A student wants to show a class how a machine maps a room. The need is a radio-controlled toy buggy, with two seats side by side, that carries range-finding equipment. A person drives it to a spot with a telephone over Bluetooth and parks it. It measures the distances ahead and passes them to a laptop, which draws the plan. The laptop's USB port gives 5 V at up to 0.9 A. The student already owns an Uno-type controller board (68.6 x 53.4 mm, USB-B socket) and an infrared remote control, which is to start each scan. Tyres must be the common model-car size for 1.9 inch rims, 86 x 40 mm.

It runs indoors on dry hard floors and short carpet, among chairs. A small model workshop builds it. There is no money for moulds or press tools, and one person assembles it with hand tools.

| Target or limit | Value |
|---|---|
| Number | 1 a year |
| Cost aim: parts, material, machine time | 500 euros |
| Length x width x height, at full lock, without cable | 320 x 240 x 380 mm at most |
| Mass | 1.2 kg at most |
| Mapping equipment carried | 250 g |
| Scan | 160° or more, a reading every 2°, 0.1 to 1.5 m |
| Height of the line of sight | 250 mm or more |
| Car's supply | 6 V, rechargeable, 30 minutes of driving |
| Top speed on the level | 1 to 2 m/s, without tipping at full lock |
| Ramp | 1 in 12 |
| Turning round | Between walls 1.2 m apart |
| Ground clearance, standing | 20 mm or more |
| One wheel on a 10 mm mat | The others stay down |
| Push on the nose (a chair's leg) | 150 N |
| Knocks on the wheels | 30 N from below on each at once; 30 N from the side on one |

---

## What the room asks of the car

The scanner must look from above 250 mm, so its weight sits high on a car less than 240 mm wide. That makes tipping the limit on speed. At the 1.2 kg limit, a 1 in 12 ramp with 5% rolling resistance on carpet asks 11.8 N x 0.133 = 1.6 N at the tyres. A wheel knocked by 30 N from the side takes 30 N x 43 mm = 1290 N·mm into its axle.

## Choices that set the layout

| Question | Chosen | Also weighed | Why it loses |
|---|---|---|---|
| Looking round | One ultrasonic ranger on a hobby servo | Fixed rangers; laser scanner | 160° in 2° steps needs 81 fixed rangers; a laser scanner takes too much of 500 euros |
| Scanner's supply | The laptop's USB lead | The car's pack | Stalling motors would pull down the controller's 5 V |
| Rear axle | Solid, in a swinging gearbox | Differential and half shafts | More gears and joints to make once; the solid axle scrubs in turns |
| Front wheels | Separate sprung arms | Rigid beam | With a solid rear axle, one wheel would lift on the mat |
| Steering | Small motor, rack and centring spring | Hobby servo | A plain servo stays turned when its signal or power fails; the spring straightens the wheels |

## The scanner on the roof

A folded card sleeve, 170 x 196 x 72 mm, lies on the roll cage. It is open at both sides, so the controller's USB socket stays in reach. A printed housing of that size would cost far more than 2 mm card. The servo stands on top and turns a card with the ranger ±90°. The transducers are 305 mm above the floor.

The sleeve slopes 5° nose down with the cage. A servo standing flat on it would tilt the beam's axis as much. From 303 mm the axis would meet the floor at 303 / tan 5° = 3.5 m, beyond the range needed, but at 1.5 m it would be only 303 - 1500 x tan 5° = 172 mm up, under the 250 mm asked. A printed 5° wedge, 3.5 mm thick in front and 1.5 mm behind, therefore levels the servo and keeps the axis at 305 mm. The beam also spreads, so floor echoes need a test.

## Keeping four wheels down

Each corner has an undamped strut that closes 3 mm and opens 1.5 mm from standing. The front arms turn this into 13 mm at the wheel. The spring has 1 mm wire, 9 coils and a rate of 1.84 N/mm. It gives 1.8 N open and 10.1 N closed.

A 30 N knock from below closes the struts, where their levers are shortest. A front strut then takes 30 x 48 / 14.9 = 97 N and a rear one 30 x 58 / 19 = 92 N. Each eye turns on a 5.8 mm nylon spigot, which bears up to 97 N x 4.3 mm / 19 mm³ = 22 MPa.

## Pulling

A 280-size motor drives through 9:47 and 10:50 teeth, 26:1 in all. Unloaded, 9500 rpm gives 364 rpm at the axle, or 1.64 m/s. Stalled, the axle gets 13 N·mm x 0.78 x 26.1 x 0.8 = 212 N·mm, or 4.9 N at the tyres. With the throttle capped at three quarters, 3.7 N is left, over twice the ramp's 1.6 N. The cap also brings the unloaded speed down to 1.2 m/s. Level carpet then takes 11.8 N x 0.05 = 0.6 N, which leaves 1.2 x (1 - 0.6 / 3.7) = 1.0 m/s. The factors are 0.78 for losses in the supply and 0.8 for the gears.

The axle is 4 mm thick and runs in the case's walls and two acetal bushes. The side knock puts 1290 / 2.8 mm³ = 460 MPa on the hole for a wheel's drive pin. Free-cutting steel would bend, so the axle is quenched and tempered 42CrMo4.

## Steering that finds its own centre

A 130-size motor drives the rack through the same compound gear as the drive. The rack moves ±5.6 mm on 13 mm steering arms, which gives 25.5° of lock. A hairpin spring pushes back with about 2 N at centre and 2.5 N at lock. The motor gives 3.6 N·mm x 0.78 x 1.74 rad/mm x 0.8 = 3.9 N, so 1.4 N is left for the tyres. Whether that brings a moving car's wheels to lock isn't shown: their resistance must be measured at full weight. A standing car on carpet may not reach lock.

The motor stands still at lock. After 0.3 s the receiver's program, not yet written, must drop its current to 0.45 A in pulses; gear friction then helps it hold. A trim lever under the spring lets the user set straight running by hand.

## A frame from nose to battery

The steering box, battery bay and rear lugs are one nylon piece. A nose guard stands 4.7 mm ahead of the bumper and passes a chair leg's push into the steering box. Two gussets and two 3 mm keels lead it on into the bay's sides. Stress under 150 N is estimated at 18 MPa, still to be tested. A leg beside the guard would meet the bumper, whose mounts aren't worked out for it. The rear strut towers bear 92 N x 8.2 mm / 29 mm³ = 26 MPa in sideways bending, 92 N x 6.6 mm / 55 mm³ = 11 MPa fore and aft and 2 MPa of pull: 39 MPa in all, before their cross tie helps. Printed nylon breaks at about 45 MPa, so the tie's share must be worked out, or the towers thickened, before release.

## Making one set

| Pieces | Material and process | What it asks of the shape |
|---|---|---|
| Chassis, body, cage, arms, gearbox, rims, servo wedge | PA12, printed in powder | Walls mostly 1.5 to 1.8 mm, 0.3 mm running play; bearing holes reamed |
| Rack | PA12, printed, teeth milled | Straight run for the cutter |
| Pinions | Brass C360, turned and hobbed | Bores reamed |
| Gear wheels, bushes | Acetal, turned; wheels hobbed | Round blanks |
| Pivot pins, stub axles, strut rods | 11SMnPb30, turned | Made from bar |
| Rear axle | 42CrMo4, turned | Bought already tempered |
| Springs | Spring steel, wound | Centring spring stress-relieved |
| Box, deck, sensor card | Card, laser-cut | Flat; only the box is folded |

One moulding tool would cost more than the whole budget. Printing also lets the chassis be a single piece. Both gear trains share module 0.6, the motor pinion and the compound gear, so one cutter serves both.

Motors, servo, ranger, controller, tyres, rod ends and fasteners are bought.

## Two supplies and their wires

Five NiMH cells, 6 V and 700 mAh, feed the motors through a slide switch and a receiver board with a separately fused bridge for each motor. The drive motor's leads are tied to a post and loop over the gearbox pivot.

The scanner can draw 0.8 A as its servo starts, close to the port's 0.9 A, so a 470 µF capacitor stands on the breadboard. The ranger's jumpers hang in long loops that follow the turning head.

## Putting it together and opening it again

1. Build both gear trains, the struts and the arms on the bench.
2. Pin the arms to the chassis. Hook the centring spring on its lever and fit the lever. Lower the rack, whose coned peg parts the spring's legs, then screw on the steering cover.
3. Fit the track rods, pin the gearbox to the chassis, then add struts and nose guard.
4. Fit switch, board and seats, then the body with its bumper and cage.
5. Fit battery, door and wheels. Glue the deck and box to the roof and the wedge to the box, thick end forward, and add the scanner.

The battery comes out through a door underneath whose screw stays in the door. Four screws from below free the body. Wheel nuts tighten on steel shoulders, so they squeeze no nylon.

## Check against the brief

| Target | Verdict |
|---|---|
| One a year, no moulds, hand assembly | Met: parts are printed, machined, cut or wound, then screwed, clipped, glued, soldered or lightly pressed |
| 500 euros | Not costed; a priced parts list is needed before release; printing, card, shared gears and bought modules serve it |
| Size | Met: about 280 x 205 x 336 mm at full lock |
| 1.2 kg | 0.9 kg estimated; to be weighed |
| 250 g carried | To be tested on the cage |
| Scan | 180°, 2 cm to 4 m by the bought parts' ratings; step and floor echoes to be tested |
| Line of sight | Met by geometry: 305 mm at the car and, with the servo levelled, at 1.5 m too |
| 6 V, 30 minutes | 0.7 Ah / (0.5 A driving + 0.25 A steering) = 56 minutes; to be tested |
| 1 to 2 m/s | 1.64 m/s unloaded, 1.2 m/s with the throttle capped, but only 1.0 m/s on carpet by calculation; to be tested there at full weight |
| No tipping | Not met until the receiver's program, still to be written, caps the throttle: 1.9 m/s on a fresh pack without the cap and 1.4 m/s with it, and the estimated limit at full lock is 1.75 m/s; to be tested |
| Ramp | Force met by calculation: 3.7 N stalled with the throttle capped, against 1.6 N; the motor's heat and fuse on a long ramp to be tested |
| Turning round | About 1.05 m by geometry; to be tested, as reaching full lock isn't shown and the solid axle's scrub widens the turn |
| Clearance | Met: 24 mm, under the gearbox |
| 10 mm mat | Met by geometry: 13 mm of front wheel travel |
| 150 N on the nose | To be tested on the guard; the bumper's mounts to be worked out first |
| Wheel knocks | To be tested; calculated at 39 MPa in the rear towers without their tie and 460 MPa in the rear axle |
| Telephone, infrared remote and laptop's plan | Infrared receiver fitted; the receiver board's Bluetooth module and bridges aren't in the model yet; all programs to be written |

At full throttle a fresh pack would pass the tipping speed: at 7 V the car would run at 1.64 x 7 / 6 = 1.9 m/s, and it hardly slows in the 0.3 s to lock. The receiver's program, still to be written, must therefore cap the throttle at three quarters on the straight, or 1.9 x 0.75 = 1.4 m/s, and at two thirds while steering. Before release, full lock at top speed must be tried on a fresh pack. The other weak spots stay open. The steering motor works above its best-efficiency torque and warms by an estimated 40 K, to be checked against its rating. The wheels have no encoders, so the plan's separate scans must be joined by hand. The USB lead limits how far the car can go. The student has yet to say whether these two limits suit the class.

design.py (build123d, millimetres) builds the pieces and their assembly, and ends with product, the parts list, where each made piece names the folder of its shop programs. Its other words: bodies: what moves as one, the first standing still; joins: how the copies of a body hold; joints: a tree, each at 0 in the pose drawn; flexible: thin and springy; stops: copies that meet at the end of a range; loops: pins that close a linkage; couples: gears, screws, belts and cables; rolls: how it runs on the floor; springs: their two ends; cables: drawn only; order: each copy with the way it comes from, and how far; show: about six seconds of the product at work; along: threaded on before the wire is fixed; window: a spring in windows of both bodies; carries: the load of its use; yearly: how many are made in a year; spec: the ratings, loads, sizes and flows of such a product; drives: what moves each axis; tools: tool points with their payload. Part 1 of 4:

FILE: design.py
"""RC car mapping robot: a toy side-by-side buggy that carries a card box and a panning ultrasonic ranger.

The nose points to -y and the driver's left is +x. Chassis, body and what is screwed to them are drawn
in the car's own frame; box, head, gearbox and round pieces have an origin of their own.
"""
from functools import cache
from math import acos, asin, atan2, cos, degrees, pi, radians, sin, tan

from build123d import *

SIDES = (1, -1)  # left, right
X, Y, Z = Vector(1, 0, 0), Vector(0, 1, 0), Vector(0, 0, 1)
ADD, CUT, KEEP = Mode.ADD, Mode.SUBTRACT, Mode.INTERSECT
STANDING = (Align.CENTER, Align.CENTER, Align.MIN)

# Printed pieces and their screws
WALL = 1.8
GAP = 0.3  # running play between printed faces
BOSS_D, PILOT_D, CLEAR_D = 6, 2.1, 2.9  # for 2.6 mm tapping screws
SMALL_PILOT_D = 1.75  # for 2.2 mm tapping screws
EAR = 2.5  # what a 2.6 x 8 screw clamps
PILOT_DEPTH = 7
WASHER_D, WASHER_T = 7, 0.5  # ISO 7089 M3
PIVOT_D, PIVOT_RUN_D = 2.5, 2.55  # pins of arms, kingpins and gearbox, and their reamed holes
PIVOT_GRIP, PIVOT_END = 26, 1  # what lies between a pin's clips, and its length beyond each groove
CLIP_GROOVE_D, CLIP_GROOVE_W, CLIP_D, CLIP_T = 1.9, 0.55, 4.5, 0.5  # DIN 6799
TIE_BUNDLE, TIE_POST_D, TIE_OFFSET, TIE_Z = 5, 3.4, 0.8, 4  # a cable tie round a post and two leads

# Wheels
TYRE_D, TYRE_W = 86, 40
AXLE_Z = TYRE_D / 2
FRONT_Y, REAR_Y, WHEEL_X = -92, 94, 70
TREAD_PITCHES = 14
# Tread blocks of half a pitch: angle round the tyre, place across it, length, width, slant
TREAD_BLOCKS = [(0, 1.5, 13, 5, 8), (2, -9.8, 7, 5, -25), (-1, 17, 12, 6, -15), (0, -19, 9, 5, 10)]
# Tyre sections: bead, sidewall, shoulder and crown, as radius and half width
TYRE_OUTSIDE = [(24, 17), (31, 19), (38.1, 17.2), (40, 0)]
TYRE_INSIDE = [(24, 15), (31, 17.1), (36.5, 15.9), (38.2, 0)]
TREAD_TOP = [(24, TYRE_W / 2), None, (40.2, TYRE_W / 2), (TYRE_D / 2, 0)]  # the lugs' sides are flat
LUG_ROOT = 32
SIPES, SIPE_W, SIPE_ROOT = (-9.6, 0, 9.6), 0.8, 40.3  # slits across the long blocks
RIB_R, RIB_W, RIB_TOP = 27.6, 1.2, 19.6  # the ring that guards the rim
RIM_D, RIM_LIP_D, RIM_W, RIM_WALL = 48, 51.5, 37, 1.4
SPOKE_PAIRS, SPOKE_W, SPOKE_SPREAD = 7, 1.8, 9
HUB_D, HUB_BORE, HUB_IN, HUB_OUT = 11.5, 4.05, -1, 9  # the hub's faces, from the tyre's middle plane
HUB_CUP_D, HUB_END = 8.6, 14.5  # the cup that hides the wheel nut and takes its socket wrench
HUB_PLAY = 0.2  # each axle's shoulder stands this far proud of its hub, so that the nut tightens on steel
NUT_D, NUT_PITCH, RELIEF_D, RELIEF_L = 3, 0.5, 2.3, 1.2  # the M3 end of each axle

# Body: its half section at even steps from nose to tail, as (x, z) from the centre line outward and down
BODY_WALL = 1.5
BODY_START, BODY_STEP = -120, 25.5
BODY_ROWS = [
    # crown, bonnet edge, bonnet foot, wing crest, shoulder, waist, sill
    [(0, 108.5), (18, 107.5), (23, 104), (45, 102), (51, 98), (49, 93), (24, 77)],
    [(0, 117.5), (23, 116), (28, 112.5), (49, 111), (56, 106), (55, 100), (29, 77)],
    [(0, 123), (27, 121), (33, 117.5), (52, 118), (59, 111), (57, 100), (42, 62)],
    [(0, 128.5), (29, 126.5), (37, 121), (52, 119.5), (60, 112), (58, 97), (49, 54)],
    [(0, 132), (29, 130), (38, 124), (51, 119), (58, 106), (57, 88), (49, 54)],
    [(0, 132), (29, 130), (39, 126), (52, 121), (58, 106), (57, 86), (49, 55)],
    [(0, 129), (30, 128), (40, 126), (53, 124), (59, 113), (56, 91), (49, 57)],
    [(0, 128), (30, 127.5), (40, 127), (50, 127), (57, 118), (49, 101), (45, 62)],
    [(0, 130), (30, 129.5), (40, 129), (49, 129), (56, 120), (47, 104), (44, 68)],
    [(0, 131), (30, 130.5), (39, 130), (47, 130), (54, 121), (46, 106), (42, 75)],
    [(0, 131), (29, 130.5), (37, 130), (44, 129.5), (51, 121), (44, 108), (38, 90)],
]
PANEL_CROWN = 0.025  # rise of each panel over its width
# Nose and tail in plan at three heights: z, nose y, its half width, y where it meets x = 62, tail y
BODY_PLANS = [(45, -102, 16, -78, 112), (103, -114, 19, -89, 133), (140, -104, 17, -84, 126)]
DASH_Y, BULKHEAD_Y, CABIN_X = -32, 40, 50
COWL_Y, SHELF_X, SHELF_Z = -42, 43, 114  # the bonnet's rear edge, and the shelf behind it
DOOR_TOP = [(DASH_Y, 116), (-24, 108), (8, 110), (34, 119), (BULKHEAD_Y, 124)]  # y, z
FRONT_ARCH = [(-104, 40), (-104, 84), (-96, 98), (-88, 103.5), (-45, 101), (-38, 95), (-24, 50), (-24, 40)]
DOOR_SEAM = [(-27, 112), (-31, 98), (-17, 63), (30, 66), (39, 92), (37, 122)]
DOOR_SCALLOP = [(-18, 78), (-10, 69), (24, 72), (32, 98), (14, 92)]
REAR_VENT = [(56, 98), (52, 74), (74, 80), (92, 100)]
HEADLAMP = [(26, 106), (52, 106.5), (52, 102), (42, 98), (28, 99)]  # x, z
FOG_LAMP = [(21, 92), (30, 92), (27, 85), (21, 84)]
GRILLE_Z, GRILLE_W, GRILLE_H = (90, 94.5, 99), 26, 2.4
SCOOP = [(-80, 18, 118, 123.5), (-66, 20, 120, 125), (-50, 19, 123, 126.6)]  # y, half width, base, top
COWL = [(-62, 10, 121, 124.5), (-51, 13, 123, 129), (-40, 15, 125, 131.5)]
BONNET_RIB, BONNET_RIB_H = [(17.5, -104), (21, -105), (29, -72), (31, -45), (27.5, -45), (25.5, -71)], 0.9  # x, y
WING_SEAM, FLARE_SEAM, SEAM_W = [(32, -78), (54, -67)], [(-90, 107.5), (-62, 107), (-41, 103)], 1  # x, y and y, z
SCOOP_STEP_Y = -71
TAIL_LAMP = [(24, 123), (47, 123), (42, 114), (26, 117)]
BED_X, BED_FRONT, BED_REAR, BED_Z = 34, 60, 120, 114
A_FOOT, STAY_FOOT, HOOP_FOOT = (48, -59, 122), (42, 110, 132), (45, 47, 129)  # seats of cage and hoop
FOOT_D, FOOT_LEAN = 8, 8  # the cage's screws lean inward, so that a driver passes the sills
HOOP_PEG_D, HOOP_HOLE_D, HOOP_PEG_L = 3, 3.5, 4  # the hoop is trapped between body and cage
BODY_SCREWS = [(38, -35), (41, 43)]
WHEEL_AT, WHEEL_RAKE, WHEEL_D, COLUMN_D = (24.5, -21, 121), 25, 26, 4  # steering wheel
COLUMN_L, COLUMN = 19, Vector(0, -cos(radians(WHEEL_RAKE)), -sin(radians(WHEEL_RAKE)))

# Bumper and nose guard
BUMPER_TUBE = 5.6
BUMPER_TOP = [(13, -121.5, 108), (29, -117, 112.5), (50, -104, 118.5)]
BUMPER_LOW = [(16, -121.5, 82.5), (17.5, -121, 89), (31, -116, 97), (50, -103, 107.5)]
BUMPER_LEG, BUMPER_LEG_L, BUMPER_DIP = (14.5, *BUMPER_LOW[0][1:]), 10.5, 15  # the legs dip, so that a driver passes under the dashboard
BUMPER_POSTS = [[(11, -121.5, 108), (14.5, -121.5, 102), (17.3, -121.1, 87)], [(27, -117.5, 112), (30, -116.4, 96.4)]]
GUARD_PROFILE = [(-115, 73), (-115, 54), (-121, 53), (-122, 43.5), (-129, 42.5), (-129, 38.5), (-119, 31)]
GUARD_SCREW, GUARD_TONGUE_Z, GUARD_TONGUE_H = (7, -116.3), 38, 8

# Cage and seats
CAGE_TUBE, ROOF_X, ROOF_FRONT, ROOF_REAR = 5, 43, 46, 142  # the roof's ends, from the box's front
ROOF_HATCH = 70  # the roof is open in the middle, under the deck
HOOP_TOP, HOOP_SOCKET_L = 132, 5
BOLSTER = [(56, 56, 152), (59, 54, 133), (58.5, 38, 125)]
MIRROR_AT = (63, -57, 129)
MIRROR_STALK = 4
SEAT_X, FLOOR_Z, FLOOR_X = 24.5, 70, 45
# Seat back: z, y of its face, half width, depth of its bolsters
SEAT_BACK = [(72, 15, 19, 4), (92, 18, 19.5, 7), (112, 21, 19, 5.5), (132, 24.5, 16.5, 3.5), (142, 26, 11, 2), (154, 28, 9.5, 1.5)]
SEAT_SCREWS = [(36, -22), (36, 30)]

# Box and scanner; the box's origin is the middle of its lower front edge
BOX_W, BOX_L, BOX_H, CARD_T = 170, 196, 72, 2
BOX_AT, BOX_PITCH = (0, -76, 169), 5
BOX_FLAP = 18
RAIL_Z = CARD_T - CAGE_TUBE / 2 - 0.4  # the cage's rails, in the box's frame
OPENING_W, OPENING_FRONT, OPENING_REAR = 70, 38, 180
PAN_Y, PAN, WEDGE_T = 28.3, 80, 2  # where the pan axis meets the box, its angle as drawn, and the thickness of the servo's wedge there
CARD_W, CARD_SHOULDER, CARD_TAB_W, CARD_H = 57, 49, 38, 60
CAN_D, CAN_PITCH, CAN_L, CAN_Z = 16, 26, 12, 29  # HC-SR04
RANGER_W, RANGER_H, PCB_T, MESH_D, RANGER_PIN_Y = 45, 20, 1.6, 12.6, 3.4
RANGER_PINS = ("VCC", "Trig", "Echo", "GND")  # from left to right, seen from the transducers' side
IR_W, IR_H, IR_Z = 19, 15, 51.5
IR_PIN_DROP = 3
TAPE_T, HORN_TAPE_X, SHOULDER_TAPE_AT = 0.2, 14.2, (23, 44)
EDGE_TAPE_AT, BOX_TAPE_X, BOX_TAPE_W = (-28, 6.5), (60, -76), 8
CRYSTAL_Z = 6.6
COUPLING_PLACES = [((29, 187, 97), -125), ((5, 131, 68), -45)]  # the middle of each, and its slope from the way to the tail
PITCH = 2.54  # pin headers
PIN_W, JUMPER_L = 0.64, 14
CONTACT_W = PIN_W - 0.04  # the sprung contacts that grip a pin
UNO_L, UNO_W = 68.6, 53.4  # Arduino Uno outline
UNO_AT, PAD_T = (70, 110), 2
UNO_HEADERS, HEADER_TOP = [(18.8, 50.8, 10), (45.72, 50.8, 8), (27.94, 2.54, 8), (50.8, 2.54, 6)], 10.1  # first pin and count
USB_Y, USB_OUT = 38.1, 6.2  # type B socket on the Uno
USB_B_L, USB_A_L, USB_A_AT, USB_A_TURN = 30, 28, (184, 57, 4), 54
BREADBOARD_AT, BREADBOARD = (-32, 84), (47, 35, 8.5)  # 170 points
SERVO_L, SERVO_W, SERVO_UP, SERVO_DOWN, SERVO_AX = 22.8, 12.2, 6.8, 15.9, 6.1  # SG90, from the ears' underside
SERVO_COLLAR, SPLINE_D, SPLINE_TOP = 10.8, 4.8, 13.8
HORN_TOP, HORN_T, HORN_REACH = 15, 1.5, 17

# Gears, all greased and of one module; pinions are shifted out and wheels in by the same amount
MODULE, SHIFT, BACKLASH = 0.6, 0.4, 0.08
MOTOR_TEETH, LAY_TEETH, PINION_TEETH, AXLE_TEETH = 9, 47, 10, 50  # 1.64 m/s unloaded; at full lock the robot would tip at 1.75
FIRST_CENTRES = MODULE * (MOTOR_TEETH + LAY_TEETH) / 2
SECOND_CENTRES = MODULE * (PINION_TEETH + AXLE_TEETH) / 2
PINION_R = MODULE * PINION_TEETH / 2
PINION_L, PINION_BORE, SHAFT_KNURL_D = 7, 2, 2.04  # pressed on a knurled 2 mm motor shaft
LAY_HUB_D, LAY_HUB_L, LAY_L, LAY_BORE, LAY_WHEEL_W = 4.5, 4.7, 12.2, 2.05, 4
LAY_PIN_D, LAY_PIN_L = 2, 24  # ISO 2338
LAY_PIN_SEAT, LAY_PIN_ROOM = 2.05, 24.5  # each pin is shut in at both ends
GEAR_START = 2.3  # pinion and compound gear start this far from the motor's face
AXLE_GEAR_W, AXLE_GEAR_L, AXLE_GEAR_HUB, AXLE_GEAR_BORE = 6, 11.6, 9, 4.05
CROSS_PIN_D, CROSS_PIN_L, CROSS_PIN_AT = 1.5, 8, 9
# Motors: can diameter, over the flats, length, end cap, terminals, boss diameter and height, shaft, rear boss diameter and height
MOTOR_280 = (24.2, 18.3, 30.8, 6, 3.5, 8, 2, 10, 8, 1.75)
MOTOR_130 = (20.1, 15.1, 25, 5, 3, 6.15, 1.6, 9, 9.9, 2.3)  # the FA-130 outline
MOTOR_SEAT_D, MOTOR_SEAT_L = 8.05, 2  # reamed; it takes the 280's boss, or the ring on the 130's
RING_D, RING_BORE = 8, 6.2
TERMINAL = 0.33  # place of the terminals, as a share of the can's diameter

# Chassis
DECK_Z, DECK_TOP, DECK_X, DECK_FRONT, DECK_REAR = 52, 54, 46, -39, 48
PACK, PACK_PLAY = (52, 73, 15), 0.5  # five of the largest IEC HR6 cells side by side, with links and sleeve
BAY_REAR, BAY_Z, BAY_LEAD = 27, 35.5, 0.6  # inside of the battery bay, and its lead-in
BAY_X, BAY_FRONT = PACK[0] / 2 + PACK_PLAY, BAY_REAR - PACK[1] - 2 * PACK_PLAY
POCKET_X, POCKET_Y, NOTCH_Y, NOTCH_H = 42.2, (-16, 24), (-2, 18), 9  # beside the bay lie the plug and its loop; a finger reaches the pack through the notch
PACK_RIB_X, PACK_PAD = 14, (20, 10)
DOOR_SCREW, DOOR_T, DOOR_TONGUE = (-31.5, -10), 2, 1.2
DOOR_LIPS = [(BAY_X, (-44, -26)), (POCKET_X, (-12, 20))]  # the wall that each hangs on, and its ends
DOOR_BOSS_D, DOOR_BOSS_H, DOOR_LAND = 8.6, 6.5, 1.2  # undone, the screw's thread sinks into the hollow boss
DOOR_SCREW_D, DOOR_SCREW_L, DOOR_THREAD_L, DOOR_NECK_D = 3, 10, 4.5, 2.1  # DIN 7964
RETAINER_D, RETAINER_BORE, RETAINER_T, RETAINER_SQUEEZE = 5, 2.3, 0.5, 0.2  # this washer snaps into the boss; the thread is wound through it and can't fall back out
INSERT_D, INSERT_L, INSERT_ROOM = 4, 4, 6  # the door is opened for each charge, so its screw runs in brass
LEAD_WAY = ((BAY_X + WALL + POCKET_X) / 2, POCKET_Y[0] + 3.2)
DECK_POST = Vector(37.5, -8, DECK_TOP)  # the battery's leads are tied to it
BOARD_W, BOARD_L, BOARD_AT, BOARD_HOLES = 48, 44, (0, -5, 58), [(-20, -18), (20, 18)]
BOARD_R, BOARD_HOLE_D = 2, 2.4
SOCKETS = {"steering": (12, -1), "drive": (12, 1)}  # x, and front or rear edge
POWER_AT = (-9, -23.5)  # the mouth of the battery's socket
XT30_W, XT30_H, XT30_PITCH, XT30_REACH, XT30_HOLE_D = 10.2, 5.2, 5, 13.1, 1.9  # XT30 connectors
SWITCH_AT, SWITCH_SCREW_X = (-36.5, 6, DECK_TOP), 6.1  # it stands on its face, in a pocket, under two washers
SWITCH_W, SWITCH_L, SWITCH_H, SWITCH_PITCH = 6.9, 12.7, 8, 4.7
SWITCH_LEVER, SWITCH_TRAVEL = (3, 4, 4), 4

# Steering
NOSE_X, NOSE_Y, NOSE_BACK, NOSE_Z, NOSE_TOP = 16.8, -112.5, -56.8, 27, 47.6  # outside of the steering box
NOSE_FLOOR = NOSE_Z + WALL
GUSSET_Y, KEEL_W = -68.5, 3  # gussets and keels lead the front axle's load into the sides of the bay
KINGPIN_X, STEER_ARM, STEER = 56, 13, -8
RACK_Y, RACK_TRAVEL, RACK_W, RACK_Z, RACK_GAPS = FRONT_Y - STEER_ARM, 5.6, 5, 43.5, 9
RACK_SHIFT = STEER_ARM * sin(radians(STEER))
SILL_Z = RACK_Z - 0.05  # the rack slides on two milled sills
STEER_LAY_Z, STEER_MOTOR_Y = 50, -93
STEER_MOTOR_Z = STEER_LAY_Z + FIRST_CENTRES
RACK_LINE = STEER_LAY_Z - PINION_R - SHIFT * MODULE
BALL_X, BALL_D, BALL_UP, BALL_DOWN, BALL_PAD_TOP = 27.5, 4.8, 3.5, 2.5, 52
ROD_END_L, ROD_END_THREAD, TRACK_ROD_L, LOCK_NUT_T = 11.5, 6, 16, 1.6
COVER_SCREWS = [(14.8, -87), (14.8, -62)]
POST_Y, POST_TOP, COIL_Z, KEEPER_Z, PEG_D = -84, 38.5, 31.2, 35.5, 5.5  # centring spring's post, seat and keeper, and the two pegs
PEG_FLAT, PEG_CONE, PEG_TIP_D = 1.6, 1.2, 2.1  # the rack's peg is flat behind, and its cone parts the spring's legs
HAIRPIN_WIRE, HAIRPIN_PITCH, HAIRPIN_LEG, HAIRPIN_TURNS, HAIRPIN_FREE = 0.8, 0.85, 24.5, 3.5, 53  # 2 N on the rack at centre and 2.5 N at lock
HAIRPIN_R = (PEG_D + HAIRPIN_WIRE) / 2
HAIRPIN_ANGLE = 360 * HAIRPIN_TURNS + degrees(atan2(RACK_SHIFT, POST_Y - RACK_Y))
TRIM_ARM, TRIM_TAIL, TRIM_RANGE, TRIM_T, TRIM_PEG_T = 18, 12, 4, 2, 1.6  # the lever turns about the spring's post
TRIM_TAB, TRIM_TAB_D, TRIM_TAB_L = 16, 4.5, 4.2  # its finger tab passes through the floor

# Suspension
ARM_X, ARM_Z, ARM_FRONT, ARM_REAR, ARM_D = 22, 40, -93, -76, 6.4  # arm's pivot, between the lugs
ARM_LUG, FORK_EAR, ARM_WEB, STRUT_LUG = 5, 4.5, 5, 4.5  # thicknesses
FORK_LOW, FORK_HIGH = 34.5, 51  # inside of the fork
STRUT_L, STRUT_STROKE, STRUT_SAG = 49, 3, 1.5  # as the car stands, a strut can close by the stroke and open by the sag
EYE_D, EYE_L, EYE_BORE, SPIGOT_D, SEAT_D = 9.4, 8, 6, 5.8, 11
BARREL_D, BARREL_L, BARREL_BORE, BARREL_FLOOR = 7, 30, 4.6, 25
ROD_D, ROD_HEAD_D, ROD_HEAD_L, ROD_L = 2.5, 4, 2, 19.5
ROD_GUIDE_D, ROD_SEAT_D = 2.6, 2.45  # reamed
FOOT_TOP = STRUT_L - BARREL_L - STRUT_STROKE
FOOT_SEAT = FOOT_TOP - (STRUT_L - BARREL_FLOOR + STRUT_SAG - ROD_L)
UPPER_SEAT, LOWER_SEAT = 8.5, 12  # spring seats, from the eyes
SPRING_D, SPRING_WIRE, SPRING_COILS, SPRING_FREE = 9.5, 1, 9, 31  # 1.8 N open, 4.6 N as drawn, 10.1 N closed; the standing car asks 5 N in front and 4.3 N behind
SPRING_L = STRUT_L - UPPER_SEAT - LOWER_SEAT
FRONT_EYE, FRONT_LEAN = Vector(37.5, -83.5, 51), 10
REAR_EYE, REAR_LEAN = Vector(36.6, 56, 48.5), 5
FRONT_TOP = FRONT_EYE + Vector(-sin(radians(FRONT_LEAN)), 0, cos(radians(FRONT_LEAN))) * STRUT_L
REAR_TOP = REAR_EYE + Vector(0, -sin(radians(REAR_LEAN)), cos(radians(REAR_LEAN))) * STRUT_L
SWING_Y, SWING_Z, SWING_X, SWING_D, SWING_LUG = 36, 39, 23, 7.6, 6  # the gearbox's pivot
SWING_GAP = 6  # half the gap that keeps its two holes short enough to ream
SWING_GRIP = 2 * (SWING_X + GAP + SWING_LUG)
STUB_D, STUB_SHANK_D, STUB_SEAT_D = 3.95, 5, 5.05  # journal, shank and its reamed seat
STUB_TAIL, STUB_HOLE_D = 2.7, 2.7  # the kingpin passes through the shank, this far from its end
KNUCKLE_FACE = WHEEL_X + HUB_IN - GAP
KNURL = 0.06  # a knurled seat is this much over its hole

# Rear gearbox; its origin is the middle of the axle
CASE_X, DRIVE_MOTOR_X, AXLE_GEAR_X = 31, 9, 17
LAY_Y, DRIVE_MOTOR_Y = -SECOND_CENTRES, -SECOND_CENTRES - FIRST_CENTRES
CASE_CIRCLES = [(DRIVE_MOTOR_Y, 14.5), (0, 19)]  # y, radius
CASE_SCREWS, CASE_PAD = [(34, -11), (34, 11)], 4.2  # the pad is the lid's wall at each strut
CASE_RIBS, CASE_VENTS = (-2, -13), (-15.5, -8.5, -5, 2, 5.5)  # x of each
LEAD_SLOT, LID_POST = (-23.5, -26), Vector(-23.5, -31.8, 14.8)  # the motor's leads leave here and are tied
AXLE_D, TUBE_D, BEARING_END = 4, 10, 37  # the axle runs in the case's walls and in a bush at each end
AXLE_SHOULDER = WHEEL_X + HUB_OUT + HUB_PLAY
BUSH_D, BUSH_SEAT_D, BUSH_BORE, BUSH_L, BUSH_FLANGE_D, BUSH_FLANGE_L = 6.45, 6.5, 4.1, 8, 9, 1
TUBE_END = KNUCKLE_FACE - BUSH_FLANGE_L

BOX = Location(BOX_AT, (BOX_PITCH, 0, 0))


def block(x, y, z, mode=ADD):
    """A block between two values on each axis."""
    with Locations((sum(x) / 2, sum(y) / 2, sum(z) / 2)):
        Box(abs(x[1] - x[0]), abs(y[1] - y[0]), abs(z[1] - z[0]), mode=mode)


def starts(at, way):
    """A plane at a point, or at each of a list of points, that faces one way."""
    return Locations(*[Plane(Vector(point), z_dir=way) for point in (at if isinstance(at, list) else [at])])


def peg(at, way, d, length, mode=ADD):
    """Round bosses or holes that start at the points and run one way."""
    with starts(at, way):
        Cylinder(d / 2, length, align=STANDING, mode=mode)


def bore(at, way, d, length, lead=0.3):
    """Holes with a lead-in at the mouth."""
    with BuildPart() as tool:
        Cylinder(d / 2, length, align=STANDING)
        Cone(d / 2 + lead, d / 2, lead, align=STANDING)
    with starts(at, way):
        add(tool.part, mode=CUT)


def outline(plane, points, radius=0):
    """A closed outline on a plane, with rounded corners."""
    with BuildSketch(plane) as sketch:
        corners = points if sum(a[0] * b[1] - a[1] * b[0] for a, b in zip(points, [*points[1:], points[0]])) > 0 else points[::-1]
        Polygon(*corners, align=None)
        if radius:
            fillet(sketch.vertices(), radius)
    return sketch.sketch


def across(y):
    """The plane at y whose coordinates are x and z; it faces the nose."""
    return Plane.XZ.offset(-y)


def both(points):
    """Points on the left and their mirror images on the right."""
    return [(side * p[0], *p[1:]) for p in points for side in SIDES]


def whole(half):
    """A path or outline from its left half, which runs from the middle outward."""
    return [(-p[0], *p[1:]) for p in half[::-1] if p[0]] + list(half)


def tube(points, d, bend=4):
    """A round bar bent through points."""
    points = [Vector(p) for p in points]
    with BuildPart() as bar:
        with BuildLine() as path:
            FilletPolyline(*points, radius=bend) if len(points) > 2 else Line(*points)
        with BuildSketch(Plane(points[0], z_dir=points[1] - points[0])):
            Circle(d / 2)
        sweep(path=path.wire())
    return bar.part


def cage_screws():
    """Each foot of the cage, and the way from it to its screw's head."""
    return [(Vector(side * x, y, z), Vector(-side * sin(radians(FOOT_LEAN)), 0, -cos(radians(FOOT_LEAN)))) for x, y, z in (A_FOOT, STAY_FOOT) for side in SIDES]


def bumper_screws():
    """The seat of each leg of the bumper, and the way from it to its screw's head."""
    way = Vector(0, cos(radians(BUMPER_DIP)), -sin(radians(BUMPER_DIP)))
    return [(Vector(root) + way * BUMPER_LEG_L, way) for root in both([BUMPER_LEG])]


def on_box(x, y, z):
    """A point of the box's frame in the car's."""
    return (BOX * Pos(x, y, z)).position


# ---------------------------------------------------------------- body, cage and trim

def inset(row, depth):
    """A half section moved inward by depth; its open lower end runs on past the sill."""
    points = [Vector(*p) for p in [(-row[1][0], row[1][1]), *row]]
    ways = [(b - a).normalized() for a, b in zip(points, points[1:])]
    normals = [Vector(w.Y, -w.X) for w in ways]
    moved = [p + (m + n) * (depth / (1 + m.dot(n))) for p, m, n in zip(points[1:], normals, normals[1:])]
    moved.append(points[-1] + normals[-1] * depth + ways[-1] * (2.5 * depth))
    return [(round(p.X, 6), p.Y) for p in moved]


def body_section(y, row):
    """Crowned panels from crease to crease."""
    points = [Vector(x, y, z) for x, z in whole(row)]
    middle = len(row) - 1
    edges = [Edge.make_three_point_arc(*points[middle - 1:middle + 2])]
    for k, (a, b) in enumerate(zip(points, points[1:])):
        if k not in (middle - 1, middle):
            edges.insert(k, Edge.make_three_point_arc(a, (a + b) / 2 + (b - a).cross(Y) * PANEL_CROWN, b))
    return Wire([*edges, Edge.make_line(points[-1], points[0])])


@cache
def body_form(depth=0.0):
    """The solid that lies depth under the body's skin."""
    with BuildPart() as form:
        add(Solid.make_loft([body_section(BODY_START + k * BODY_STEP, inset(row, depth)) for k, row in enumerate(BODY_ROWS)]))
        plans = [outline(Plane.XY.offset(z), whole([(nose_x, nose + depth), (62, corner + 1.15 * depth), (62, tail - 12 - depth), (30, tail - depth)]))
                 for z, nose, nose_x, corner, tail in BODY_PLANS]
        loft(plans, ruled=True, mode=KEEP)
    return form.part


def body_marks():
    """What is sunk into the skin: seams of doors, wings and flares, scallops, vents, lamps and the bonnet's lip."""
    with BuildPart() as marks:
        with BuildSketch(Plane.YZ.offset(40)) as flank:
            with BuildLine():
                Polyline(*DOOR_SEAM, *[(y + dy, z + dz) for (y, z), (dy, dz) in zip(DOOR_SEAM, [(1, 0), (1, 0), (0.7, 1), (-0.7, 1), (-1, 0), (-1, 0)])][::-1], close=True)
            make_face()
            add(outline(Plane.XY, DOOR_SCALLOP, 1.5))
            add(outline(Plane.XY, REAR_VENT, 1.5))
        extrude(flank.sketch, 25, dir=X)
        extrude(outline(across(-89), HEADLAMP, 0.8), 30, dir=-Y)
        extrude(outline(across(-95), FOG_LAMP, 1), 25, dir=-Y)
        extrude(outline(across(118), TAIL_LAMP, 1), 20, dir=Y)
        extrude(outline(Plane.XY.offset(110), [*WING_SEAM, *[(x, y + SEAM_W) for x, y in WING_SEAM[::-1]]]), 20)
        extrude(outline(Plane.YZ.offset(52), [*FLARE_SEAM, *[(y, z - SEAM_W) for y, z in FLARE_SEAM[::-1]]]), 12, dir=X)
        mirror(about=Plane.YZ)
        extrude(outline(Plane.XY.offset(108), whole([(14, -103), (17, -97), (14, -96)]), 0.4), 20)
    return marks.part


def make_body():
    with BuildPart() as body:
        add(body_form())
        with BuildPart(mode=CUT):  # the room inside, less the walls of the load bed
            add(body_form(BODY_WALL))
            block((-BED_X - BODY_WALL, BED_X + BODY_WALL), (BED_FRONT - BODY_WALL, BED_REAR + BODY_WALL), (BED_Z - BODY_WALL, 140), CUT)
        with BuildPart(mode=CUT):
            add(body_marks())
            add(body_form(0.6), mode=CUT)
        block((-BED_X, BED_X), (BED_FRONT, BED_REAR), (BED_Z, 140), CUT)
        with Locations(*[(x, (BED_FRONT + BED_REAR) / 2, BED_Z) for x in range(-24, 25, 12)]):  # bed ribs
            Box(4, BED_REAR - BED_FRONT - 10, 1.6)

        # Cabin and wheel arches
        block((-CABIN_X, CABIN_X), (DASH_Y, BULKHEAD_Y), (100, 140), CUT)
        extrude(outline(Plane.YZ, [*DOOR_TOP, (BULKHEAD_Y, 140), (DASH_Y, 140)]), 70, both=True, mode=CUT)
        extrude(outline(Plane.YZ, FRONT_ARCH), 70, both=True, mode=CUT)
        with BuildPart():  # dashboard and bulkhead
            extrude(outline(across(DASH_Y), whole([(0, 68), (28, 68), (31, DECK_TOP + 1), (43, DECK_TOP + 1), (46, 90), (60, 104), (60, 140), (0, 140)])), BODY_WALL, dir=-Y)
            extrude(outline(across(BULKHEAD_Y), whole([(0, 72), (34, 72), (36, 59), (60, 59), (60, 140), (0, 140)])), BODY_WALL, dir=Y)
            block((-SHELF_X - BODY_WALL, SHELF_X + BODY_WALL), (COWL_Y - BODY_WALL, DASH_Y), (SHELF_Z - BODY_WALL, 140))
            add(body_form(0.8), mode=KEEP)

        # Bonnet ribs, scoop, cowl and grille
        with BuildPart():
            for side in SIDES:
                extrude(outline(Plane.XY.offset(110), [(side * x, y) for x, y in BONNET_RIB], 0.8), 25, dir=Z)
            add(body_form(-BONNET_RIB_H), mode=KEEP)
            add(body_form(0.8), mode=CUT)
        with BuildPart():
            loft([outline(across(y), whole([(0, top), (w, top - 0.8), (w + 3, base)])) for y, w, base, top in SCOOP])
            loft([outline(across(y), whole([(0, top), (w, top - 0.7), (w + 4, base)])) for y, w, base, top in COWL])
            add(body_form(0.8), mode=CUT)
        block((-SHELF_X, SHELF_X), (COWL_Y, DASH_Y), (SHELF_Z, 140), CUT)
        block((-15, 15), (-81, -77), (121.3, 122.4), CUT)
        block((-16, 16), (SCOOP_STEP_Y, SCOOP_STEP_Y + SEAM_W), (123.5, 126), CUT)
        with Locations(*[(0, -113, z) for z in GRILLE_Z]):
            Box(GRILLE_W, 12, GRILLE_H, mode=CUT)

        # Seats for cage, hoop and bumper; bosses for the chassis screws
        feet = [Vector(foot) for foot in both([A_FOOT, STAY_FOOT, HOOP_FOOT])]
        with starts(feet, -Z):
            Cone(FOOT_D / 2, FOOT_D / 2 + 1, 5, align=STANDING)
        for foot, way in cage_screws():
            peg(foot - way, way, CLEAR_D, EAR + 1, CUT)
            peg(foot + way * EAR, way, 5.6, 4, CUT)
        bore(both([HOOP_FOOT]), -Z, HOOP_HOLE_D, HOOP_PEG_L + 1)
        for seat, way in bumper_screws():
            peg(seat, way, FOOT_D, 4.5)
            peg(seat, way, CLEAR_D, EAR, CUT)
            peg(seat + way * EAR, way, 5.6, 4, CUT)
        bosses = [(x, y, DECK_TOP) for x, y in both(BODY_SCREWS)]
        peg(bosses, Z, BOSS_D + 0.6, 12)
        bore(bosses, Z, PILOT_D, PILOT_DEPTH)
        socket = Vector(WHEEL_AT) + COLUMN * (COLUMN_L - 8)
        peg(socket, COLUMN, 8, 9.5)
        bore(socket, COLUMN, COLUMN_D + 0.5, 8)
    return body.part


def make_bumper():
    with BuildPart() as bumper:
        add(tube(whole(BUMPER_TOP), BUMPER_TUBE, 6))
        add(tube(whole(BUMPER_LOW), BUMPER_TUBE - 0.2, 3.2))
        for side in SIDES:
            for post, d in zip(BUMPER_POSTS, (BUMPER_TUBE - 0.8, BUMPER_TUBE - 1)):
                add(tube([(side * x, y, z) for x, y, z in post], d))
        for seat, way in bumper_screws():
            peg(seat, -way, BUMPER_TUBE + 0.6, BUMPER_LEG_L - 0.5)
            bore(seat, -way, PILOT_D, PILOT_DEPTH)
    return bumper.part


def make_nose_guard():
    back = NOSE_Y - 0.1
    with BuildPart() as guard:
        extrude(outline(Plane.YZ, [(back, GUARD_PROFILE[0][1]), *GUARD_PROFILE, (back, NOSE_Z)], 0.6), NOSE_X, both=True)
        for x in (NOSE_X - 2, -NOSE_X):  # cheeks
            extrude(outline(Plane.YZ.offset(x), [(-114, 72), (-116, 72), (-119, 52), (-114, 52)]), 2, dir=X)
        block((-NOSE_X, NOSE_X), (-121, -119.5), (52, 54.5))  # lip of the step
        extrude(outline(Plane.XY.offset(NOSE_Z), whole([(13.5, -129), (14.5, -122), (NOSE_X, -118), (NOSE_X, back)]), 0), 50, mode=KEEP)
        block((-12, 12), (-119.8, back), (GUARD_TONGUE_Z, GUARD_TONGUE_Z + GUARD_TONGUE_H + GAP), CUT)  # takes the chassis' tongue
        for x, y in both([GUARD_SCREW]):
            peg((x, y, GUARD_TONGUE_Z), -Z, CLEAR_D, 10, CUT)
            peg((x, y, GUARD_TONGUE_Z - EAR), -Z, 5.4, 10, CUT)
    return guard.part


def make_roll_cage():
    with BuildPart() as cage:
        with BuildSketch(Plane(BOX).offset(CARD_T)) as roof:
            with Locations((0, (ROOF_FRONT + ROOF_REAR) / 2)):
                RectangleRounded(2 * ROOF_X + 2, ROOF_REAR - ROOF_FRONT - 6, 3)
                RectangleRounded(ROOF_HATCH, ROOF_HATCH, 6, mode=CUT)
        extrude(roof.sketch, -1.2)
        for side in SIDES:
            front, rear = (Vector(side * x, y, z) for x, y, z in (A_FOOT, STAY_FOOT))
            add(tube([front + (0, 0, 4), on_box(side * ROOF_X, ROOF_FRONT, RAIL_Z), on_box(side * ROOF_X, ROOF_REAR, RAIL_Z), rear + (0, 0, 4)], CAGE_TUBE, 8))
            for foot in (front, rear):
                with Locations(foot):
                    Cone(FOOT_D / 2, 3, 8.5, align=STANDING)
            x, y, z = MIRROR_AT
            add(tube([front + (0, 1, 5), (side * (x - 5), y, z - 1)], MIRROR_STALK))
            with BuildPart() as glass:
                extrude(outline(across(y + 2), [(side * (x + u), z + w) for u, w in [(-7.5, -3.5), (6, -4), (8.5, 3.5), (-3, 4), (-7.5, 1)]], 1.2), 4.5, dir=-Y)
                chamfer(glass.faces().sort_by(Axis.Y)[0].edges(), 0.9)
            socket = on_box(side * ROOF_X, HOOP_TOP, RAIL_Z)
            peg(socket + Z, -Z, 7, HOOP_SOCKET_L + 1)
            bore(socket - Z * HOOP_SOCKET_L, Z, HOOP_HOLE_D, HOOP_PEG_L + 0.5)
        for y in (ROOF_FRONT + 5, ROOF_REAR - 4):
            add(tube([on_box(side * ROOF_X, y, RAIL_Z) for side in SIDES], CAGE_TUBE - 0.8))
        for foot, way in cage_screws():
            peg(foot + way * 0.5, -way, PILOT_D, PILOT_DEPTH, CUT)
    return cage.part


def make_side_hoop():
    with BuildPart() as hoop:
        for side in SIDES:
            foot = Vector(side * HOOP_FOOT[0], *HOOP_FOOT[1:])
            top = on_box(side * ROOF_X, HOOP_TOP, RAIL_Z) - Z * HOOP_SOCKET_L
            with Locations(foot):
                Cone(FOOT_D / 2, 3, 8.5, align=STANDING)
            add(tube([foot + (0, 0, 4), foot + (0, 0, 12), top - (0, 0, 7), top], CAGE_TUBE, 8))
            peg(top, Z, HOOP_PEG_D, HOOP_PEG_L)
            peg(foot, -Z, HOOP_PEG_D, HOOP_PEG_L)
            add(tube([(side * ROOF_X, top.Y - 0.5, top.Z - 7), *[(side * x, y, z) for x, y, z in BOLSTER]], CAGE_TUBE - 0.6, 6))
        add(tube([(side * HOOP_FOOT[0], HOOP_FOOT[1], HOOP_FOOT[2] + 10) for side in SIDES], 4))  # harness bar
    return hoop.part


def make_seat():
    with BuildPart() as seat:
        loft([outline(Plane.XY.offset(z), whole([(0, y), (0.55 * w, y), (0.85 * w, y - lip), (w, y - lip), (w, y + 3), (0.6 * w, y + 5)]), 0.6)
              for z, y, w, lip in SEAT_BACK], ruled=True)
        for (z0, y0, w, _), (z1, y1, *_) in zip(SEAT_BACK[1:3], SEAT_BACK[2:4]):  # pads
            extrude(outline(Plane.YZ, [(y0 + 1, z0 + 1), (y0 - 1.2, z0 + 2), (y1 - 1.6, z1 - 2), (y1 + 1, z1 - 1)]), 0.45 * w, both=True)
        cushion = whole([(0, 81), (10.5, 81), (15.5, 86), (18.5, 86), (19.5, FLOOR_Z + 1)])
        extrude(outline(across(19), cushion, 1.2), 30, dir=-Y)
        # The back is hollow
        loft([outline(Plane.XY.offset(z), whole([(w - 2.5, y + BODY_WALL), (w - 2.5, y + 6)])) for z, y, w, _ in SEAT_BACK[:-1]], ruled=True, mode=CUT)
    return seat.part


def make_seat_insert():
    with BuildPart() as insert:
        with BuildSketch(Plane.XY.offset(FLOOR_Z)):
            with Locations((0, (DASH_Y + BULKHEAD_Y) / 2)):
                RectangleRounded(2 * FLOOR_X, BULKHEAD_Y - DASH_Y - 2, 4)
        extrude(amount=BODY_WALL)
        seat = make_seat()
        with Locations(*both([(SEAT_X, 0, 0)])):
            add(seat)
        for x, _ in both([(SEAT_X, 0)]):
            hollow = whole([(10.9, 79.5), (16, 84.5), (17.1, 84.5), (18, FLOOR_Z)])
            extrude(outline(across(15), [(x + u, z) for u, z in hollow]), 24.5, dir=-Y, mode=CUT)
        extrude(outline(Plane.YZ, [(-29, FLOOR_Z + 1), (-29, 88), (-18, 80), (14, 79), (14, FLOOR_Z + 1)], 0.5), 3, both=True)  # console
        for x, y in both(SEAT_SCREWS):
            peg((x, y, DECK_TOP), Z, BOSS_D, FLOOR_Z - DECK_TOP + 1)
            bore((x, y, DECK_TOP), Z, PILOT_D, PILOT_DEPTH)
    return insert.part


def make_steering_wheel():
    """Its column points along +z."""
    with BuildPart() as wheel:
        Torus(WHEEL_D / 2 - 1.6, 1.6)
        with Locations((0, 0, -1)):
            Cone(5.5, 3.8, COLUMN_L - 7.2, align=STANDING)
        with PolarLocations(7.5, 3, start_angle=90):
            Box(8, 2.8, 2.2)
        peg((0, 0, 0), Z, COLUMN_D, COLUMN_L)
        chamfer(wheel.faces().sort_by(Axis.Z)[-1].edges(), 0.4)
    return wheel.part


# ---------------------------------------------------------------- wheels

def tyre_section(points, shoulder):
    """Two sidewalls and a crown, closed across the beads."""
    bead, bulge, corner, crown = points
    with BuildSketch(Plane.XZ) as section:
        with BuildLine():
            for side in SIDES:
                wall = [(point[0], side * point[1]) for point in (bead, bulge, corner) if point]
                ThreePointArc(*wall) if bulge else Line(*wall)
            ThreePointArc(corner, crown, (corner[0], -corner[1]))
            Line(bead, (bead[0], -bead[1]))
        make_face()
        fillet(section.vertices().group_by(Axis.X)[-1], shoulder)
    return section.sketch


def make_tyre():
    """A hollow model-car tyre for the standard 1.9 inch rim."""
    step = 360 / TREAD_PITCHES
    with BuildPart() as blocks:
        for angle, place, length, width, slant in TREAD_BLOCKS:
            for side, turn in ((1, 0), (-1, step / 2)):
                with BuildSketch(Plane.YZ.rotated((0, 0, 90 + angle + turn)).offset(LUG_ROOT)) as lug:
                    with Locations((0, side * place)):
                        Rectangle(width, length, rotation=side * slant)
                    chamfer(lug.vertices(), 1.2)
                extrude(amount=TYRE_D / 2 - LUG_ROOT + 1)
        revolve(tyre_section(TREAD_TOP, 7), Axis.Z, mode=KEEP)
        with BuildSketch(Plane.XZ):
            with Locations(*[(SIPE_ROOT, z) for z in SIPES]):
                Rectangle(4, SIPE_W, align=(Align.MIN, Align.CENTER))
        revolve(axis=Axis.Z, mode=CUT)
    with BuildPart() as tyre:
        revolve(tyre_section(TYRE_OUTSIDE, 6), Axis.Z)
        with BuildSketch(Plane.XZ):
            with Locations((RIB_R, 0)):
                Rectangle(RIB_W, 2 * RIB_TOP)
        revolve(axis=Axis.Z)
        with PolarLocations(0, TREAD_PITCHES):
            add(blocks.part)
        revolve(tyre_section(TYRE_INSIDE, 4.6), Axis.Z, mode=CUT)
    return tyre.part


def make_rim():
    """The outer face is toward +z."""
    r, lip, half = RIM_D / 2, RIM_LIP_D / 2, RIM_W / 2
    bead_out, bead_in = TYRE_OUTSIDE[0][1], TYRE_INSIDE[0][1]
    flange = [(r, bead_in - 1.4), (r + 1, bead_in - 1.2), (r + 1, bead_in - 0.1), (r, bead_in - 0.1), (r, bead_out), (lip, bead_out + 0.65), (lip, half), (r - 0.8, half), (r - RIM_WALL, half - 1.5)]
    with BuildPart() as spokes:
        with BuildSketch():
            with PolarLocations(HUB_D / 2 - 1, SPOKE_PAIRS):
                for side in SIDES:
                    Rectangle(r - HUB_D / 2 + 0.6, SPOKE_W, rotation=side * SPOKE_SPREAD, align=(Align.MIN, Align.CENTER))
        extrude(amount=half)
        revolve(outline(Plane.XZ, [(3, 6), (r - 1, 10.5), (r - 1, 15.5), (12, 14.5), (3, 12.5)]), Axis.Z, mode=KEEP)
    with BuildPart() as rim:
        revolve(outline(Plane.XZ, flange + [(u, -w) for u, w in flange[::-1]]), Axis.Z)
        add(spokes.part)
        peg((0, 0, HUB_IN), Z, HUB_D, HUB_END - HUB_IN)
        peg((0, 0, HUB_OUT), Z, HUB_CUP_D, half, CUT)
        bore((0, 0, HUB_IN), Z, HUB_BORE, half)
        with Locations((0, 0, CROSS_PIN_D / 2)):  # takes the rear axle's drive pin
            Box(CROSS_PIN_L + 2 * GAP, CROSS_PIN_D + GAP, 4, align=(Align.CENTER, Align.CENTER, Align.MAX), mode=CUT)
    return rim.part


# ---------------------------------------------------------------- box and sensor card

def make_box():
    """A sleeve folded from one strip; its flaps are glued under the deck."""
    with BuildPart() as box:
        with BuildSketch(Plane.YZ):
            with Locations((BOX_L / 2, BOX_H / 2)):
                RectangleRounded(BOX_L, BOX_H, 2 * CARD_T)
                RectangleRounded(BOX_L - 2 * CARD_T, BOX_H - 2 * CARD_T, CARD_T, mode=CUT)
            with Locations((BOX_L / 2, 0)):
                Rectangle(BOX_L - 2 * BOX_FLAP, 4 * CARD_T, mode=CUT)
        extrude(amount=BOX_W / 2, both=True)
        with BuildSketch(Plane.XY.offset(BOX_H)):
            with Locations((0, (OPENING_FRONT + OPENING_REAR) / 2)):
                RectangleRounded(OPENING_W, OPENING_REAR - OPENING_FRONT, 1)
        extrude(amount=-CARD_T, mode=CUT)
    return box.part


def make_deck():
    with BuildPart() as deck:
        with BuildSketch():
            RectangleRounded(BOX_W, BOX_L - 4 * CARD_T - 0.6, 1)
        extrude(amount=CARD_T)
    return deck.part


def make_sensor_card():
    """Drawn lying flat: y is its height, and its front is up."""
    with BuildPart() as card:
        with BuildSketch():
            add(outline(Plane.XY, whole([(2.5, 1.8), (2.5, 0), (CARD_W / 2, 0), (CARD_W / 2, CARD_SHOULDER), (CARD_TAB_W / 2, CARD_SHOULDER), (CARD_TAB_W / 2, CARD_H)]), 0.6))
            with Locations((0, CAN_Z)):
                RectangleRounded(CAN_PITCH + CAN_D + 1, CAN_D + 1.5, 3, mode=CUT)
            with Locations((0, IR_Z - IR_PIN_DROP)):  # for the small module's plug
                RectangleRounded(3 * PITCH + 1.2, PITCH + 1.2, 0.5, mode=CUT)
        extrude(amount=CARD_T)
    return card.part


def make_servo_wedge():
    """Lies on the sloping box and levels the servo; its origin is where the pan axis meets the box."""
    front, slope = SERVO_AX - SERVO_L, tan(radians(BOX_PITCH))
    with BuildPart() as wedge:
        extrude(outline(Plane.YZ, [(front, 0), (SERVO_AX, 0), (SERVO_AX, WEDGE_T - SERVO_AX * slope), (front, WEDGE_T - front * slope)]), SERVO_W / 2, both=True)
    return wedge.part


def make_controller_pad():
    with BuildPart() as pad:
        with BuildSketch():
            RectangleRounded(UNO_L - 14, UNO_W - 14, 3)
        extrude(amount=PAD_T)
    return pad.part


# ---------------------------------------------------------------- gears and shafts

def tip_radius(teeth):
    """Pinions are turned a little under size, so that their tips keep a land."""
    return MODULE * (teeth / 2 + (0.8 + SHIFT if teeth <= PINION_TEETH else 1 - SHIFT))


def gear_outline(teeth, z=0):
    """Involute teeth of 20 degrees; one stands on +x."""
    shift = SHIFT if teeth <= PINION_TEETH else -SHIFT
    pitch, tip = MODULE * teeth / 2, tip_radius(teeth)
    base, root = pitch * cos(radians(20)), pitch - MODULE * (1.25 - shift)
    start = max(base, root)

    def involute(r):
        angle = acos(min(base / r, 1))
        return tan(angle) - angle

    def flank(r, side, turn):
        half = (MODULE * (pi / 2 + 2 * shift * tan(radians(20))) - BACKLASH) / (2 * pitch) + involute(pitch) - involute(r)
        return Vector(r * cos(turn + side * half), r * sin(turn + side * half))

    edges = []
    for k in range(teeth):
        turn, following = 2 * pi * k / teeth, 2 * pi * (k + 1) / teeth
        for side in SIDES:
            edges.append(Edge.make_three_point_arc(*[flank(r, side, turn) for r in (start, (start + tip) / 2, tip)]))
            if start > root:
                edges.append(Edge.make_line(flank(root, side, turn), flank(start, side, turn)))
        edges.append(Edge.make_three_point_arc(flank(tip, -1, turn), flank(tip, 0, turn), flank(tip, 1, turn)))
        edges.append(Edge.make_line(flank(root, 1, turn), flank(root, -1, following)))
    return Pos(0, 0, z) * Face(Wire(edges))


def make_motor_pinion():
    with BuildPart() as pinion:
        extrude(gear_outline(MOTOR_TEETH), PINION_L, dir=Z)
        peg((0, 0, 0), Z, PINION_BORE, PINION_L, CUT)
    return pinion.part


def make_lay_pinion():
    """The lay wheel is pressed on its knurled hub."""
    with BuildPart() as pinion:
        extrude(gear_outline(PINION_TEETH, LAY_HUB_L), LAY_L - LAY_HUB_L, dir=Z)
        peg((0, 0, 0), Z, LAY_HUB_D + KNURL, LAY_HUB_L)
        chamfer(pinion.faces().sort_by(Axis.Z)[0].edges(), 0.3)
        peg((0, 0, 0), Z, LAY_BORE, LAY_L, CUT)
    return pinion.part


def make_lay_wheel():
    with BuildPart() as wheel:
        extrude(gear_outline(LAY_TEETH), LAY_WHEEL_W, dir=Z)
        bore((0, 0, LAY_WHEEL_W), -Z, LAY_HUB_D, LAY_WHEEL_W)
    return wheel.part


def make_axle_gear():
    with BuildPart() as gear:
        extrude(gear_outline(AXLE_TEETH), AXLE_GEAR_W, dir=Z)
        peg((0, 0, 0), Z, AXLE_GEAR_HUB, AXLE_GEAR_L)
        bore((0, 0, AXLE_GEAR_L), -Z, AXLE_GEAR_BORE, AXLE_GEAR_L)
        peg((0, -AXLE_GEAR_HUB, CROSS_PIN_AT), Y, CROSS_PIN_D, 2 * AXLE_GEAR_HUB, CUT)
    return gear.part


def threaded_end(d, shoulder, end):
    """Half section of an axle's end, as radius and z: shoulder, relief and the thread for a wheel nut."""
    r, relief = NUT_D / 2, RELIEF_D / 2
    return [(d / 2, shoulder - 0.1), (d / 2 - 0.1, shoulder), (relief, shoulder), (relief, shoulder + RELIEF_L), (r, shoulder + RELIEF_L), (r, end - 0.35), (r - 0.35, end), (0, end)]


def cross_pins():
    """Along the rear axle: the gear's pin, then each wheel's."""
    return [AXLE_GEAR_X + CROSS_PIN_AT, WHEEL_X, -WHEEL_X]


def make_rear_axle():
    half = threaded_end(AXLE_D, AXLE_SHOULDER, WHEEL_X + HUB_END)
    with BuildPart() as axle:
        revolve(outline(Plane.XZ, half + [(r, -z) for r, z in half[::-1]]), Axis.Z)
        peg([(0, -AXLE_D, z) for z in cross_pins()], Y, CROSS_PIN_D, 2 * AXLE_D, CUT)
    return axle.part


def make_axle_bush():
    with BuildPart() as bush:
        peg((0, 0, 0), Z, BUSH_D, BUSH_L)
        chamfer(bush.faces().sort_by(Axis.Z)[-1].edges(), 0.3)
        peg((0, 0, 0), Z, BUSH_FLANGE_D, BUSH_FLANGE_L)
        peg((0, 0, 0), Z, BUSH_BORE, BUSH_L, CUT)
    return bush.part

def make_stub_axle():
    """z = 0 is the tyre's middle plane; the kingpin passes through the shank and holds it in the knuckle."""
    kingpin, r = KINGPIN_X - WHEEL_X, STUB_SHANK_D / 2
    tail, face = kingpin - STUB_TAIL, HUB_IN - GAP
    with BuildPart() as stub:
        revolve(outline(Plane.XZ, [(0, tail), (r - 0.3, tail), (r, tail + 0.3), (r, face), (STUB_D / 2, face), *threaded_end(STUB_D, HUB_OUT + HUB_PLAY, HUB_END)]), Axis.Z)
        peg((-r - 1, 0, kingpin), X, STUB_HOLE_D, 2 * r + 2, CUT)
    return stub.part


def grooved_pin(grip):
    """Bright bar with a groove for a clip at each end."""
    r, root, groove = PIVOT_D / 2, CLIP_GROOVE_D / 2, (grip + GAP) / 2
    land = groove + CLIP_GROOVE_W
    half = [(r, groove), (root, groove), (root, land), (r, land), (r, land + PIVOT_END - 0.3), (r - 0.3, land + PIVOT_END), (0, land + PIVOT_END)]
    with BuildPart() as pin:
        revolve(outline(Plane.XZ, half + [(u, -z) for u, z in half[::-1]]), Axis.Z)
    return pin.part


def make_pivot_pin():
    return grooved_pin(PIVOT_GRIP)


def make_gearbox_pin():
    return grooved_pin(SWING_GRIP)


def make_motor_ring():
    """Sits on the steering motor's boss, behind the pinion, and centres it in a seat that the pinion can pass."""
    with BuildPart() as ring:
        peg((0, 0, 0), Z, RING_D, MOTOR_SEAT_L)
        chamfer(ring.faces().sort_by(Axis.Z)[-1].edges(), 0.3)
        peg((0, 0, 0), Z, RING_BORE, MOTOR_SEAT_L, CUT)
    return ring.part


# ---------------------------------------------------------------- chassis and steering

def can_outline(plane, motor, play=0.0):
    """A motor's can, round with two flats."""
    with BuildSketch(plane) as can:
        Circle(motor[0] / 2 + play)
        Rectangle(2 * motor[0], motor[1] + 2 * play, mode=KEEP)
    return can.sketch


def spigot(eye, way):
    """The shoulder and hollow spigot that a strut's eye turns on; way points to its screw."""
    start = eye - way * (EYE_L / 2 + GAP)
    peg(start, -way, EYE_D - 1, 2)
    peg(start, way, SPIGOT_D, EYE_L + 2 * GAP)
    bore(start + way * (EYE_L + 2 * GAP), -way, PILOT_D, EYE_L + GAP)


def tie_post(foot, away):
    """A post that two leads are tied to; its cap leans away from them and keeps the tie on."""
    peg(foot - Z, Z, TIE_POST_D, TIE_Z + 4)
    peg(foot + Z * (TIE_Z + 2.5) + away * 0.6, Z, TIE_POST_D + 1.4, 1.5)


def switch_screws():
    return [Vector(SWITCH_AT) + (side * SWITCH_SCREW_X, 0, SWITCH_H) for side in SIDES]
